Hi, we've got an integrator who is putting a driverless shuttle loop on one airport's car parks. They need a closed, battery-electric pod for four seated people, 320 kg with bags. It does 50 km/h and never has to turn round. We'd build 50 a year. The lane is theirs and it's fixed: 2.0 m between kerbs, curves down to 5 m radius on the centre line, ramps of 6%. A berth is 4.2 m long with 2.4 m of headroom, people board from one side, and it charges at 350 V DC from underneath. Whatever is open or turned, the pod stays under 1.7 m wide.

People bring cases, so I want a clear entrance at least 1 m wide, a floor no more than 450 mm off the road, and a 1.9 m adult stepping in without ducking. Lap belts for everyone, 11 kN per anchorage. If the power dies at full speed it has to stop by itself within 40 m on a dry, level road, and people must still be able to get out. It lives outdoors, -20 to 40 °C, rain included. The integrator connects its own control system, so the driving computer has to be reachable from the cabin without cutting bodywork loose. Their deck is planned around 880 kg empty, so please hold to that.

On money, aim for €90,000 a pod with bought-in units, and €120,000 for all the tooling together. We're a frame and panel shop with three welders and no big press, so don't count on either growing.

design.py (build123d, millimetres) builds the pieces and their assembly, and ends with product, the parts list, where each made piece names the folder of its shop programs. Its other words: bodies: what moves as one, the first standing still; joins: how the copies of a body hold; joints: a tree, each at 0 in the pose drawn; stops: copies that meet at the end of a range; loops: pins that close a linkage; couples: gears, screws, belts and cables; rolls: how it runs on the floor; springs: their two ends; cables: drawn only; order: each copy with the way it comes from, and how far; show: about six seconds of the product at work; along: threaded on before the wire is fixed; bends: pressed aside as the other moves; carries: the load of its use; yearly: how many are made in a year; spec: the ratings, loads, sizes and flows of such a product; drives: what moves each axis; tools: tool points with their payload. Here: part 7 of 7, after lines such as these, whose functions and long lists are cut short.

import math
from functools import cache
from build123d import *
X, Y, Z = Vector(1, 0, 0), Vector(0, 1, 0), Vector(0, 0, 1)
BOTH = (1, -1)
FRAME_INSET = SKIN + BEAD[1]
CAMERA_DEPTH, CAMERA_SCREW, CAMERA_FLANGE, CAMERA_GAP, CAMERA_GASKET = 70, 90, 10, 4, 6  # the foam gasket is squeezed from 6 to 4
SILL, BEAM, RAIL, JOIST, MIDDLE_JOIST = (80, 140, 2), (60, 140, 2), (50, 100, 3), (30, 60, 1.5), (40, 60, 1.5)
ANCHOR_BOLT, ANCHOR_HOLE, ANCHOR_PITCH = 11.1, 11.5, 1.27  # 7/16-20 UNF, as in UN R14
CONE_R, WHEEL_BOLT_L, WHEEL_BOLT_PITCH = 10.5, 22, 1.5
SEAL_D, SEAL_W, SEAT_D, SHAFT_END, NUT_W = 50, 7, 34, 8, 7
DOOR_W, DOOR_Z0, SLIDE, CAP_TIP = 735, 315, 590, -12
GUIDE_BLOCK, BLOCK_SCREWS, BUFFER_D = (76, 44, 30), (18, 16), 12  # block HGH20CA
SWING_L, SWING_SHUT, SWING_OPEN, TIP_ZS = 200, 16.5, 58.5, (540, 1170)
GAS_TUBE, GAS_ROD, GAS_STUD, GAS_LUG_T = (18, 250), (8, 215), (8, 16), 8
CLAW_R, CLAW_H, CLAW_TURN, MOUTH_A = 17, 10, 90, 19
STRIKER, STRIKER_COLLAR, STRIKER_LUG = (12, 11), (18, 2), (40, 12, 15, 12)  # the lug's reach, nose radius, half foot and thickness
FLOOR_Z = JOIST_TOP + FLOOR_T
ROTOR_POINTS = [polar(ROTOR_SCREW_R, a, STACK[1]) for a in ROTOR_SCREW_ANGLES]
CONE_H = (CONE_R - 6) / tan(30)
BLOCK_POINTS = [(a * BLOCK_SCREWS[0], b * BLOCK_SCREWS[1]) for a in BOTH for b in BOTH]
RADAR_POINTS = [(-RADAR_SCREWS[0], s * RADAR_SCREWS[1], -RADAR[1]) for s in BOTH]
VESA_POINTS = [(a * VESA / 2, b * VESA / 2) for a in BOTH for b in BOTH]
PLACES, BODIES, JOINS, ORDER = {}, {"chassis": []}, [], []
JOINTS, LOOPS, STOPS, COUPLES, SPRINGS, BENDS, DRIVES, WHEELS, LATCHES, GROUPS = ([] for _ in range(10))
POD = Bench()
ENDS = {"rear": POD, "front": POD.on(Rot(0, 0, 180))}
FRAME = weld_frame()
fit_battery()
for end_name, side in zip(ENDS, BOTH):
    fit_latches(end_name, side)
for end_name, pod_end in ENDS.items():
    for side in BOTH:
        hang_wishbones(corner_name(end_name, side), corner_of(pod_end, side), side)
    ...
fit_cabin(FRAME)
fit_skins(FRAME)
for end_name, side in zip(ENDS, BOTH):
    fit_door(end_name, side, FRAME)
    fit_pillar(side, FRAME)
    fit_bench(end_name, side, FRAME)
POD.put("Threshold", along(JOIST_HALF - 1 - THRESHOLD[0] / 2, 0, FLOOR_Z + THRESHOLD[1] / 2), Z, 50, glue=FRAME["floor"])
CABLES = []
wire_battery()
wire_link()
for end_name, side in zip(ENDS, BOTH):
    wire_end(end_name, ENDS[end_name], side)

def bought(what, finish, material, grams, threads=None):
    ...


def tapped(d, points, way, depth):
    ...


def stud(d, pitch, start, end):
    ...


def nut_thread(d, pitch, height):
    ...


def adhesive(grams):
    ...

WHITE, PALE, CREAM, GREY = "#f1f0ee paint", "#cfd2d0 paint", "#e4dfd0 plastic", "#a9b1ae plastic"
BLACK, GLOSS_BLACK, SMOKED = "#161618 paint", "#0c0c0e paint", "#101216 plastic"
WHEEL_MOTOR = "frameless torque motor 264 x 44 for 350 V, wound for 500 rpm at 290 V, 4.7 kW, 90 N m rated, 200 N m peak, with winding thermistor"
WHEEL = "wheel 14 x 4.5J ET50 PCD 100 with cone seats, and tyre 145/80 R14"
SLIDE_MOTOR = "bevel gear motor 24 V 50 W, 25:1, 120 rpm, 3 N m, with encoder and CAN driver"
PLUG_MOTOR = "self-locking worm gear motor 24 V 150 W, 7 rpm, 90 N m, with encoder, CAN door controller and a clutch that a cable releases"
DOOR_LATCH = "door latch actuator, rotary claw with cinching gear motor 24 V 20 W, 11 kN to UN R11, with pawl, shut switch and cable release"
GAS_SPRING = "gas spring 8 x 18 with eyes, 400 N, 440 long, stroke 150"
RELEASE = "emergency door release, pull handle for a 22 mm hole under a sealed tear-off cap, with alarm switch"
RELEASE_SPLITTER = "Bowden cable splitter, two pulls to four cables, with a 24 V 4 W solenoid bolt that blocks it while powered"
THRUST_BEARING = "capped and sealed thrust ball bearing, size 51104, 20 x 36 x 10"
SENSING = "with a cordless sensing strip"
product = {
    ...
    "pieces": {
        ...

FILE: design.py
        "Thrust cap": bought(THRUST_BEARING, "steel", "bearing steel 100Cr6", 22),
        "Kingpin seal": {"bought": "ORING 31x2.5"},
        "Grease nipple": bought("grease nipple DIN 71412 A M6", "zinc steel", "steel", 2, stud(6, 1, 0, -5.5)),
        "Stator": bought(WHEEL_MOTOR, "copper", "electrical steel M270-35A", 8200),
        "Rotor": bought(WHEEL_MOTOR, "steel", "steel", 2300, tapped(5, ROTOR_POINTS, -Z, 11)),
        "Outer bearing cup": bought("taper roller bearing 32008, 40 x 68 x 19", "steel", "bearing steel 100Cr6", 85),
        "Outer bearing cone": bought("taper roller bearing 32008, 40 x 68 x 19", "steel", "bearing steel 100Cr6", 190),
        "Inner bearing cup": bought("taper roller bearing 32006, 30 x 55 x 17", "steel", "bearing steel 100Cr6", 55),
        "Inner bearing cone": bought("taper roller bearing 32006, 30 x 55 x 17", "steel", "bearing steel 100Cr6", 115),
        "Shaft seal": bought("radial shaft seal 50 x 68 x 7", "black rubber", "rubber NBR", 18),
        "O-ring": {"bought": "ORING 264x2"},
        "Key": bought("parallel key DIN 6885 A 10 x 8 x 40", "steel", "steel", 24),
        "Lock nut": bought("self-locking shaft nut KM6, M30 x 1.5", "steel", "steel", 43, tapped(30, [(0, 0, 0)], Z, NUT_W)),
        "Magnet": {"bought": "MAGNET 6x3"},
        "Gland": bought("shielded cable gland M20 x 1.5", "nickel", "brass", 35, stud(20, 1.5, 0, -8)),
        "Lead seal": bought("slit sealing insert 13 x 5", "black rubber", "rubber NBR", 2),
        "Blank plug": bought("blanking plug 13", "black rubber", "rubber NBR", 2),
        "Lead clip": bought("cushioned P-clip for 6 mm, hole 5.5", "zinc steel", "steel", 3),
        "Brake disc": bought("brake disc 240 x 8, PCD 100", "steel", "cast iron", 2500),
        "Caliper": bought("fixed hydraulic brake caliper, two pistons of 38 mm, 72 wide, 800 N m at 86 bar, with pads", "dark grey paint", "aluminium", 1250),
        "Parking caliper": bought("cable-operated parking brake caliper, 72 wide, 300 N m, with pads", "dark grey paint", "aluminium", 950),
        "Rim": bought(WHEEL, "dark grey paint", "aluminium", 5200),
        "Tyre": bought(WHEEL, "black rubber", "rubber NR", 5600),
        "Guide rail": bought("profile rail guide HGR20 x 666 with block HGH20CA", "steel", "steel", 1470),
        "Guide block": bought("profile rail guide HGR20 x 666 with block HGH20CA", "steel", "steel", 300, tapped(5, [(u, v, GUIDE_BLOCK[2]) for u, v in BLOCK_POINTS], -Z, 7)),
        "Door buffer": bought("stop buffer 12 x 25 with M5 stud", "black rubber", "steel", 6, stud(5, 0.8, 0, -8)),
        "Slide motor": bought(SLIDE_MOTOR, "dark grey paint", "steel", 850),
        "Slide motor shaft": bought(SLIDE_MOTOR, "steel", "steel", 60),
        "Plug motor": bought(PLUG_MOTOR, "dark grey paint", "aluminium", 3600),
        "Plug motor shaft": bought(PLUG_MOTOR, "steel", "alloy steel 42CrMo4", 240),
        "Cross pin": bought("hardened dowel pin ISO 8734 6 x 32", "steel", "bearing steel 100Cr6", 7),
        "Shim": bought("shim ring DIN 988 16 x 22 x 0.5", "steel", "steel", 0.7),
        "Gas spring rod": bought(GAS_SPRING, "chrome", "steel", 95),
        "Gas spring tube": bought(GAS_SPRING, "black paint", "steel", 170),
        "Eye spacer": bought("spacer sleeve 12 x 8.2 x 7", "zinc steel", "steel", 3),
        "Latch": bought(DOOR_LATCH, "black paint", "steel", 380),
        "Latch claw": bought(DOOR_LATCH, "zinc steel", "steel", 90),
        "Striker": bought("hardened striker bolt 12 mm, M10", "chrome", "steel", 20, stud(10, 1.5, 0, -STRIKER_LUG[3])),
        "Release handle": bought(RELEASE, "#c0281e plastic", "PA6-GF30", 75, stud(22, 1, 0, -20)),
        "Release guard": bought(RELEASE, "clear", "PC", 35),
        "Release splitter": bought(RELEASE_SPLITTER, "black plastic", "PA6-GF30", 110, nut_thread(22, 1, 16)),
        "Release lock": bought(RELEASE_SPLITTER, "zinc steel", "steel", 120),
        "Release knob": bought("flush push-out pull knob for a Bowden cable, 50 mm", WHITE, "PA6-GF30", 70, stud(22, 1, -FRAME_INSET - SILL[0] + 4, -FRAME_INSET - SILL[0] - 12)),
        "Door glass": bought("curved toughened glass 4 mm, tinted, 733 x 1476", SMOKED, "glass", 10800),
        "Quarter glass": bought("curved toughened glass 4 mm, tinted, 399 x 933", SMOKED, "glass", 3720),
        "Edge seal": bought(f"hollow sponge seal profile 20 x 29.5 on a firm foot, {SENSING}, cut to 2210", "black rubber", "foam", 380),
        "Cap end seal": bought("hollow sponge seal profile 22 x 60, cut to 710", "black rubber", "foam", 170),
        "Cap tip seal": bought("hollow sponge seal profile 20 x 27, cut to 1029", "black rubber", "foam", 130),
        "Cap eave seal": bought("hollow sponge seal profile 22 x 60, cut to 322", "black rubber", "foam", 80),
        "Post seal": bought(f"hollow sponge seal profile 20 x 9, {SENSING}, cut to 1475", "black rubber", "foam", 110),
        "Sill seal": bought("hollow sponge seal profile 20 x 14, cut to 1476", "black rubber", "foam", 110),
        "Jamb seal": bought("self-adhesive sponge strip 8 x 4, cut to 570", "black rubber", "foam", 4),
        "Post plug": bought("end plug for a box section 40 x 40 x 1.5", "black plastic", "PA6", 12),
        "Wall tape": bought("double-sided acrylic foam tape 24 x 1, cut to 1133", "black rubber", "foam", 20),
        "Ridge tape": bought("double-sided acrylic foam tape 40 x 4, cut to 2212", "black rubber", "foam", 265),
        "Rib bead": adhesive(345),
        "Post bead": adhesive(89),
        "Hoop bead": adhesive(55),
        "Cap bead": adhesive(38),
        "Belt bead": adhesive(316),
        "Glazing bead": adhesive(755),
        "Dome bead": adhesive(460),
        "Bottom bead": adhesive(39),
        "Tip bead": adhesive(62),
        "Long bead": adhesive(42),
        "Short bead": adhesive(55),
        "Sill bead": adhesive(118),
        "Stile bead": adhesive(88),
        "Far hoop bead": adhesive(95),
        "Skirt bead": adhesive(289),
        "Hatch bead": adhesive(106),
        "Lining bead": adhesive(305),
        "Guide bead": adhesive(208),
        "Eave bead": adhesive(113),
        "Waist bead": adhesive(59),
        "Top bead": adhesive(113),
        "Lamp right": bought("LED head and tail lamp 24 V 10 W, right", "chrome", "PC", 160),
        "Lamp left": bought("LED head and tail lamp 24 V 10 W, left", "chrome", "PC", 160),
        "Marker right": bought("LED marker strip 24 V 1 W, right", "#e9e4da plastic", "PC", 15),
        "Marker left": bought("LED marker strip 24 V 1 W, left", "#e9e4da plastic", "PC", 15),
        "LED strip": bought("side-bending LED strip 24 V 14 W, 4 x 10, in a TPU jacket", "white plastic", "TPU", 85),
        "Camera unit": bought("camera and lidar unit 24 V 18 W", "#2a2024 plastic", "aluminium", 1300, tapped(6, [(s * CAMERA_SCREW, 0, -CAMERA_DEPTH) for s in BOTH], Z, 12)),
        "Camera gasket": bought("self-adhesive foam sealing strip 9 x 6, cut to 595", "black rubber", "foam", 5),
        "Near camera": bought("wide-angle camera 12 V 2 W, fed over its coaxial lead", "#6d7075 plastic", "aluminium", 12),
        "Radar": bought("radar sensor 77 GHz 24 V 4 W", "black plastic", "PBT-GF30", 190, tapped(5, RADAR_POINTS, Z, 12)),
        "Antenna": bought("satellite and mobile radio antenna, 76 mm puck", "black plastic", "ASA", 130),
        "Screen": bought("bar display 24 inch 24 V 20 W, VESA 100", "black plastic", "aluminium", 2200, tapped(4, [(x, y, 0) for x, y in VESA_POINTS], Z, 10)),
        "Air vent": bought("slot air outlet 400 x 40 on a plenum with a 125 mm spigot", "dark grey plastic", "ABS", 520),
        "Crush sleeve": bought("steel spacer sleeve 18 x 11.5 x 49", "zinc steel", "steel", 58),
        "Camera sleeve": bought("steel spacer sleeve 10 x 6.4 x 20", "zinc steel", "steel", 7),
        "Radar sleeve": bought("steel spacer sleeve 10 x 5.3 x 30", "zinc steel", "steel", 13),
        "Buckle": bought("seat belt buckle on a stalk, eye 11.5", "#8e1c1c plastic", "steel", 180),
        "Belt reel": bought("lap belt with tongue on a locking reel, to UN R16", "dark grey plastic", "steel", 600),
        "Buckle bolt": bought("belt anchor bolt 7/16-20 UNF x 3 in, grade 8", "zinc steel", "steel", 70, stud(ANCHOR_BOLT, ANCHOR_PITCH, -46, -76)),
        "Reel bolt": bought("belt anchor bolt 7/16-20 UNF x 7/8 in, grade 8", "zinc steel", "steel", 30, stud(ANCHOR_BOLT, ANCHOR_PITCH, 0, -22)),
        "Anchor nut": bought("weld nut 7/16-20 UNF", "steel", "steel", 12, nut_thread(ANCHOR_BOLT, ANCHOR_PITCH, 9.5)),
        "Grab handle": bought("bridge handle, holes 180 apart for M8", "#3c3b3a plastic", "PA6-GF30", 150),
        "Emergency hammer": bought("emergency hammer with belt cutter, in a holder with an adhesive pad", "#c0281e plastic", "PA6-GF30", 180),
        "Bench socket": bought("twin USB charging socket 24 V 20 W for a 22 mm hole", "#8d8f90 plastic", "PC V0", 35, stud(22, 1, 0, -14)),
        "Stop button": bought("emergency stop button 22 mm, 24 V, two break contacts", "#c0281e plastic", "PA6-GF30 V0", 60, stud(22, 1, 0, -14)),
        "Door button": bought("push button 22 mm, 24 V, one make contact", "#2f8f4a plastic", "PA6-GF30 V0", 35, stud(22, 1, 0, -14)),
        "Button nut": bought("panel nut M22 x 1", "black plastic", "PA6-GF30", 3, nut_thread(22, 1, 6)),
        "Pin washer": bought("washer ISO 7093 8.4 x 24 x 2", "zinc steel", "steel", 6),
        "Weld nut M5": bought("weld nut DIN 929 M5", "steel", "steel", 1.5, tapped(5, [(0, 0, 0)], Z, 4)),
        "Shoulder screw 16x90": bought("shoulder screw ISO 7379 16 x 90, M12", "zinc steel", "steel", 190, stud(12, 1.75, -90, -108)),
        "Shoulder screw 8x16": bought("shoulder screw ISO 7379 8 x 16, M6", "zinc steel", "steel", 13, stud(6, 1, -GAS_STUD[1], -GAS_STUD[1] - 11)),
        "Wheel bolt M12x22": bought("wheel bolt M12 x 1.5 x 22, 60 degree cone, 10.9", "zinc steel", "steel", 52, stud(12, WHEEL_BOLT_PITCH, -round(CONE_H, 2), -round(CONE_H, 2) - WHEEL_BOLT_L)),
        "Clinch nut M5": {"bought": "CLINCH M5"},
        "Brass insert": {"bought": "INSERT M6x12"},
        "Nut M12": {"bought": "ISO7040 M12"},
        "Thin nut M10": {"bought": "ISO4035 M10"},
        "Bolt M12x70": {"bought": "ISO4017 M12x70"},
        "Bolt M12x110": {"bought": "ISO4017 M12x110"},
        "Button screw M4x8": {"bought": "ISO7380 M4x8"},
        "Button screw M4x10": {"bought": "ISO7380 M4x10"},
        "Screw M3x16": {"bought": "ISO7380 M3x16"},
        "Screw M3x20": {"bought": "ISO7380 M3x20"},
        "Screw M4x12": {"bought": "ISO4762 M4x12"},
        "Screw M5x8": {"bought": "ISO4762 M5x8"},
        "Screw M5x10": {"bought": "ISO4762 M5x10"},
        "Screw M5x12": {"bought": "ISO4762 M5x12"},
        "Screw M5x16": {"bought": "ISO4762 M5x16"},
        "Screw M5x20": {"bought": "ISO4762 M5x20"},
        "Screw M5x25": {"bought": "ISO4762 M5x25"},
        "Screw M5x40": {"bought": "ISO4762 M5x40"},
        "Screw M5x45": {"bought": "ISO4762 M5x45"},
        "Screw M6x14": {"bought": "ISO4762 M6x14"},
        "Screw M6x20": {"bought": "ISO4762 M6x20"},
        "Screw M6x25": {"bought": "ISO4762 M6x25"},
        "Screw M6x30": {"bought": "ISO4762 M6x30"},
        "Screw M6x110": {"bought": "ISO4762 M6x110"},
        "Screw M8x16": {"bought": "ISO4762 M8x16"},
        "Screw M8x20": {"bought": "ISO4762 M8x20"},
        "Screw M8x25": {"bought": "ISO4762 M8x25"},
        "Screw M8x35": {"bought": "ISO4762 M8x35"},
        "Screw M8x45": {"bought": "ISO4762 M8x45"},
        "Screw M10x25": {"bought": "ISO4762 M10x25"},
        "Screw M10x30": {"bought": "ISO4762 M10x30"},
        "Screw M10x40": {"bought": "ISO4762 M10x40"},
        "Screw M10x45": {"bought": "ISO4762 M10x45"},
        "Set screw M5x8": {"bought": "ISO4026 M5x8"},
        "Set screw M6x6": {"bought": "ISO4026 M6x6"},
        "Set screw M6x12": {"bought": "ISO4026 M6x12"},
        "Set screw M8x10": {"bought": "ISO4026 M8x10"},
        "Tapping screw 4.8x13": {"bought": "TAPPING 4.8x13"},
        "Tapping screw 4.8x16": {"bought": "TAPPING 4.8x16"},
        "Tapping screw 4.8x25": {"bought": "TAPPING 4.8x25"},
        "Tapping screw 4.8x32": {"bought": "TAPPING 4.8x32"},
    },
    "bodies": BODIES,
    "joins": JOINS,
    "joints": JOINTS,
    "loops": LOOPS,
    "stops": STOPS,
    "couples": COUPLES,
    "springs": SPRINGS,
    "bends": BENDS,
    "drives": DRIVES,

    # Rails, the same at each end:
    #   350 V, 100 A   eight modules in series (8 mm links) behind the rear contactor unit's fuse and the service plug, and an 18 mm lead on to the
    #                  front one; then contactor, sealed socket, 18 mm pack lead, fused junction box; from there 12 mm leads to the two inverters
    #                  (25 A each), 10 mm leads to the converter (5 A) and the climate unit with its fans (4 A), and a 14 mm lead to the charging
    #                  socket (50 A). Both poles float; each lead has both, and a screen that is bonded to the cases
    #   24 V, 80 A     converter (62 A) and backup battery, 12 mm leads to the fuse box; from there rack (25 A), brake unit (17 A, 10 mm), parking
    #                  actuator (3 A), door contactor (11 A, 9 mm) and through it the plug motor with its latches (9 A) and the slide motor (2 A),
    #                  computer (6 A), stop board, two inverters, charging socket's contactor, bench socket, two lamps with their markers and the
    #                  LED strip (1 A or less each). The doors work only at a standstill, when the rack rests
    #   5 V, 0.25 A    each inverter to its encoder board
    #   CAN            the computer's supply lead brings it to the hub in the fuse box, which hands it on in the leads to rack, brakes, door motors
    #                  and charging socket; the inverters have it from the stop board
    # Drivers and inputs:
    #   wheel motor    its inverter, 60 A peak, 12 mm shielded phase lead through the gland
    #   wheel encoder  its inverter's differential input, 5 mm lead through the knuckle. The board's thermistor and the winding's make the inverter
    #                  cut back from 100 C at the board
    #   service brake  the brake unit of its axle, 6 mm hose in two clips. It meters the pressure against the encoders' speed, up to the tyre's
    #                  grip (four give 0.8 g laden)
    #   parking brake  the parking actuator of its axle, 6 mm Bowden cable in two clips. Its spring applies both calipers unless the stop board
    #                  feeds its holding magnet (6 mm lead); four give 0.32 g laden, which locks no wheel on a wet road
    #   rack and door motors   their own drivers and encoders, on power and CAN in one lead each (10, 9 and 9 mm)
    #   door latches   the plug motor's door controller, through the splitter, in 9 mm looms with their release cables. All six must report shut
    #                  before the pod moves
    #   cameras, radars, screen, antenna, climate control   the computer's sockets, one lead each with supply and data
    #   contactors     the cell monitor beside each (5 mm). A monitor reads one row of modules (5 mm chain); the 9 mm CAN trunk joins
    #                  computer, monitor, the other monitor and the other computer
    #   stop button    6 mm lead to the stop board. Each of its two break contacts lies in a loop of its own, which the 6 mm link takes through the
    #                  other end's button; each loop holds one force-guided relay on both boards. Either relay cuts one safe torque off channel of
    #                  its two inverters (6 mm control leads), drops the parking actuator's magnet, so that the springs brake the pod to rest, and
    #                  opens the door contactor (6 mm lead), which leaves door motors and latches dead; no processor is in this path. Racks and
    #                  brake units keep their supply, to steer and to shorten the stop; if it fails, the racks' holding brakes lock the wheels' angle
    #   door button    5 mm lead to the door controller: at a standstill, with the rack in its middle, it opens that leaf, on the backup battery if
    #                  need be. The gas spring holds a leaf open, so the motors drive all of the closing; they turn back when a sensing strip is
    #                  touched, or when their current rises by what 100 N on an edge asks
    #   door release   the red handle under its sealed cap and the knob in the sill pull open the three latches and the plug motor's clutch. The
    #                  gas spring then swings the leaf out, and a hand slides it. Above 3 km/h either inverter's moving output has the stop board
    #                  feed the release lock (6 mm lead), which blocks both; tearing off the cap calls for a stop. Without power the lock is free
    "cables": CABLES,
    "order": ORDER,
    "rolls": {"along": [0, -1, 0], "wheels": WHEELS},
    "tools": [{"on": "Floor-1", "at": [0, 0, FLOOR_Z], "payload_kg": 320}],
    "carries": [{"on": [f"Seat pan-{k}"], "newtons": 1600} for k in (1, 2)],
    "show": [
        {"move": {f"{name} door slide": -SLIDE for name in ENDS}, "seconds": 1.1},
        {"move": {f"{name} door plug": SWING_SHUT - SWING_OPEN for name in ENDS}, "seconds": 0.7},
        {"move": dict.fromkeys(LATCHES, CLAW_TURN), "seconds": 0.2},
        {"light": True, "seconds": 0.2},
        {"move": {"roll": 1200}, "seconds": 1.1},
        {"move": {f"{name} steering": 50 for name in ENDS}, "seconds": 0.4},
        {"move": {f"{name} steering": -50 for name in ENDS}, "seconds": 0.7},
        {"move": {f"{name} steering": 0 for name in ENDS}, "seconds": 0.4},
        {"move": dict.fromkeys(LATCHES, 0), "seconds": 0.2},
        {"move": {f"{name} door plug": 0 for name in ENDS}, "seconds": 0.7},
        {"move": {f"{name} door slide": 0 for name in ENDS}, "seconds": 1.1},
    ],
    "spec": {"size": [None, 3714, None], "grams": 880000, "volts": 350},
}
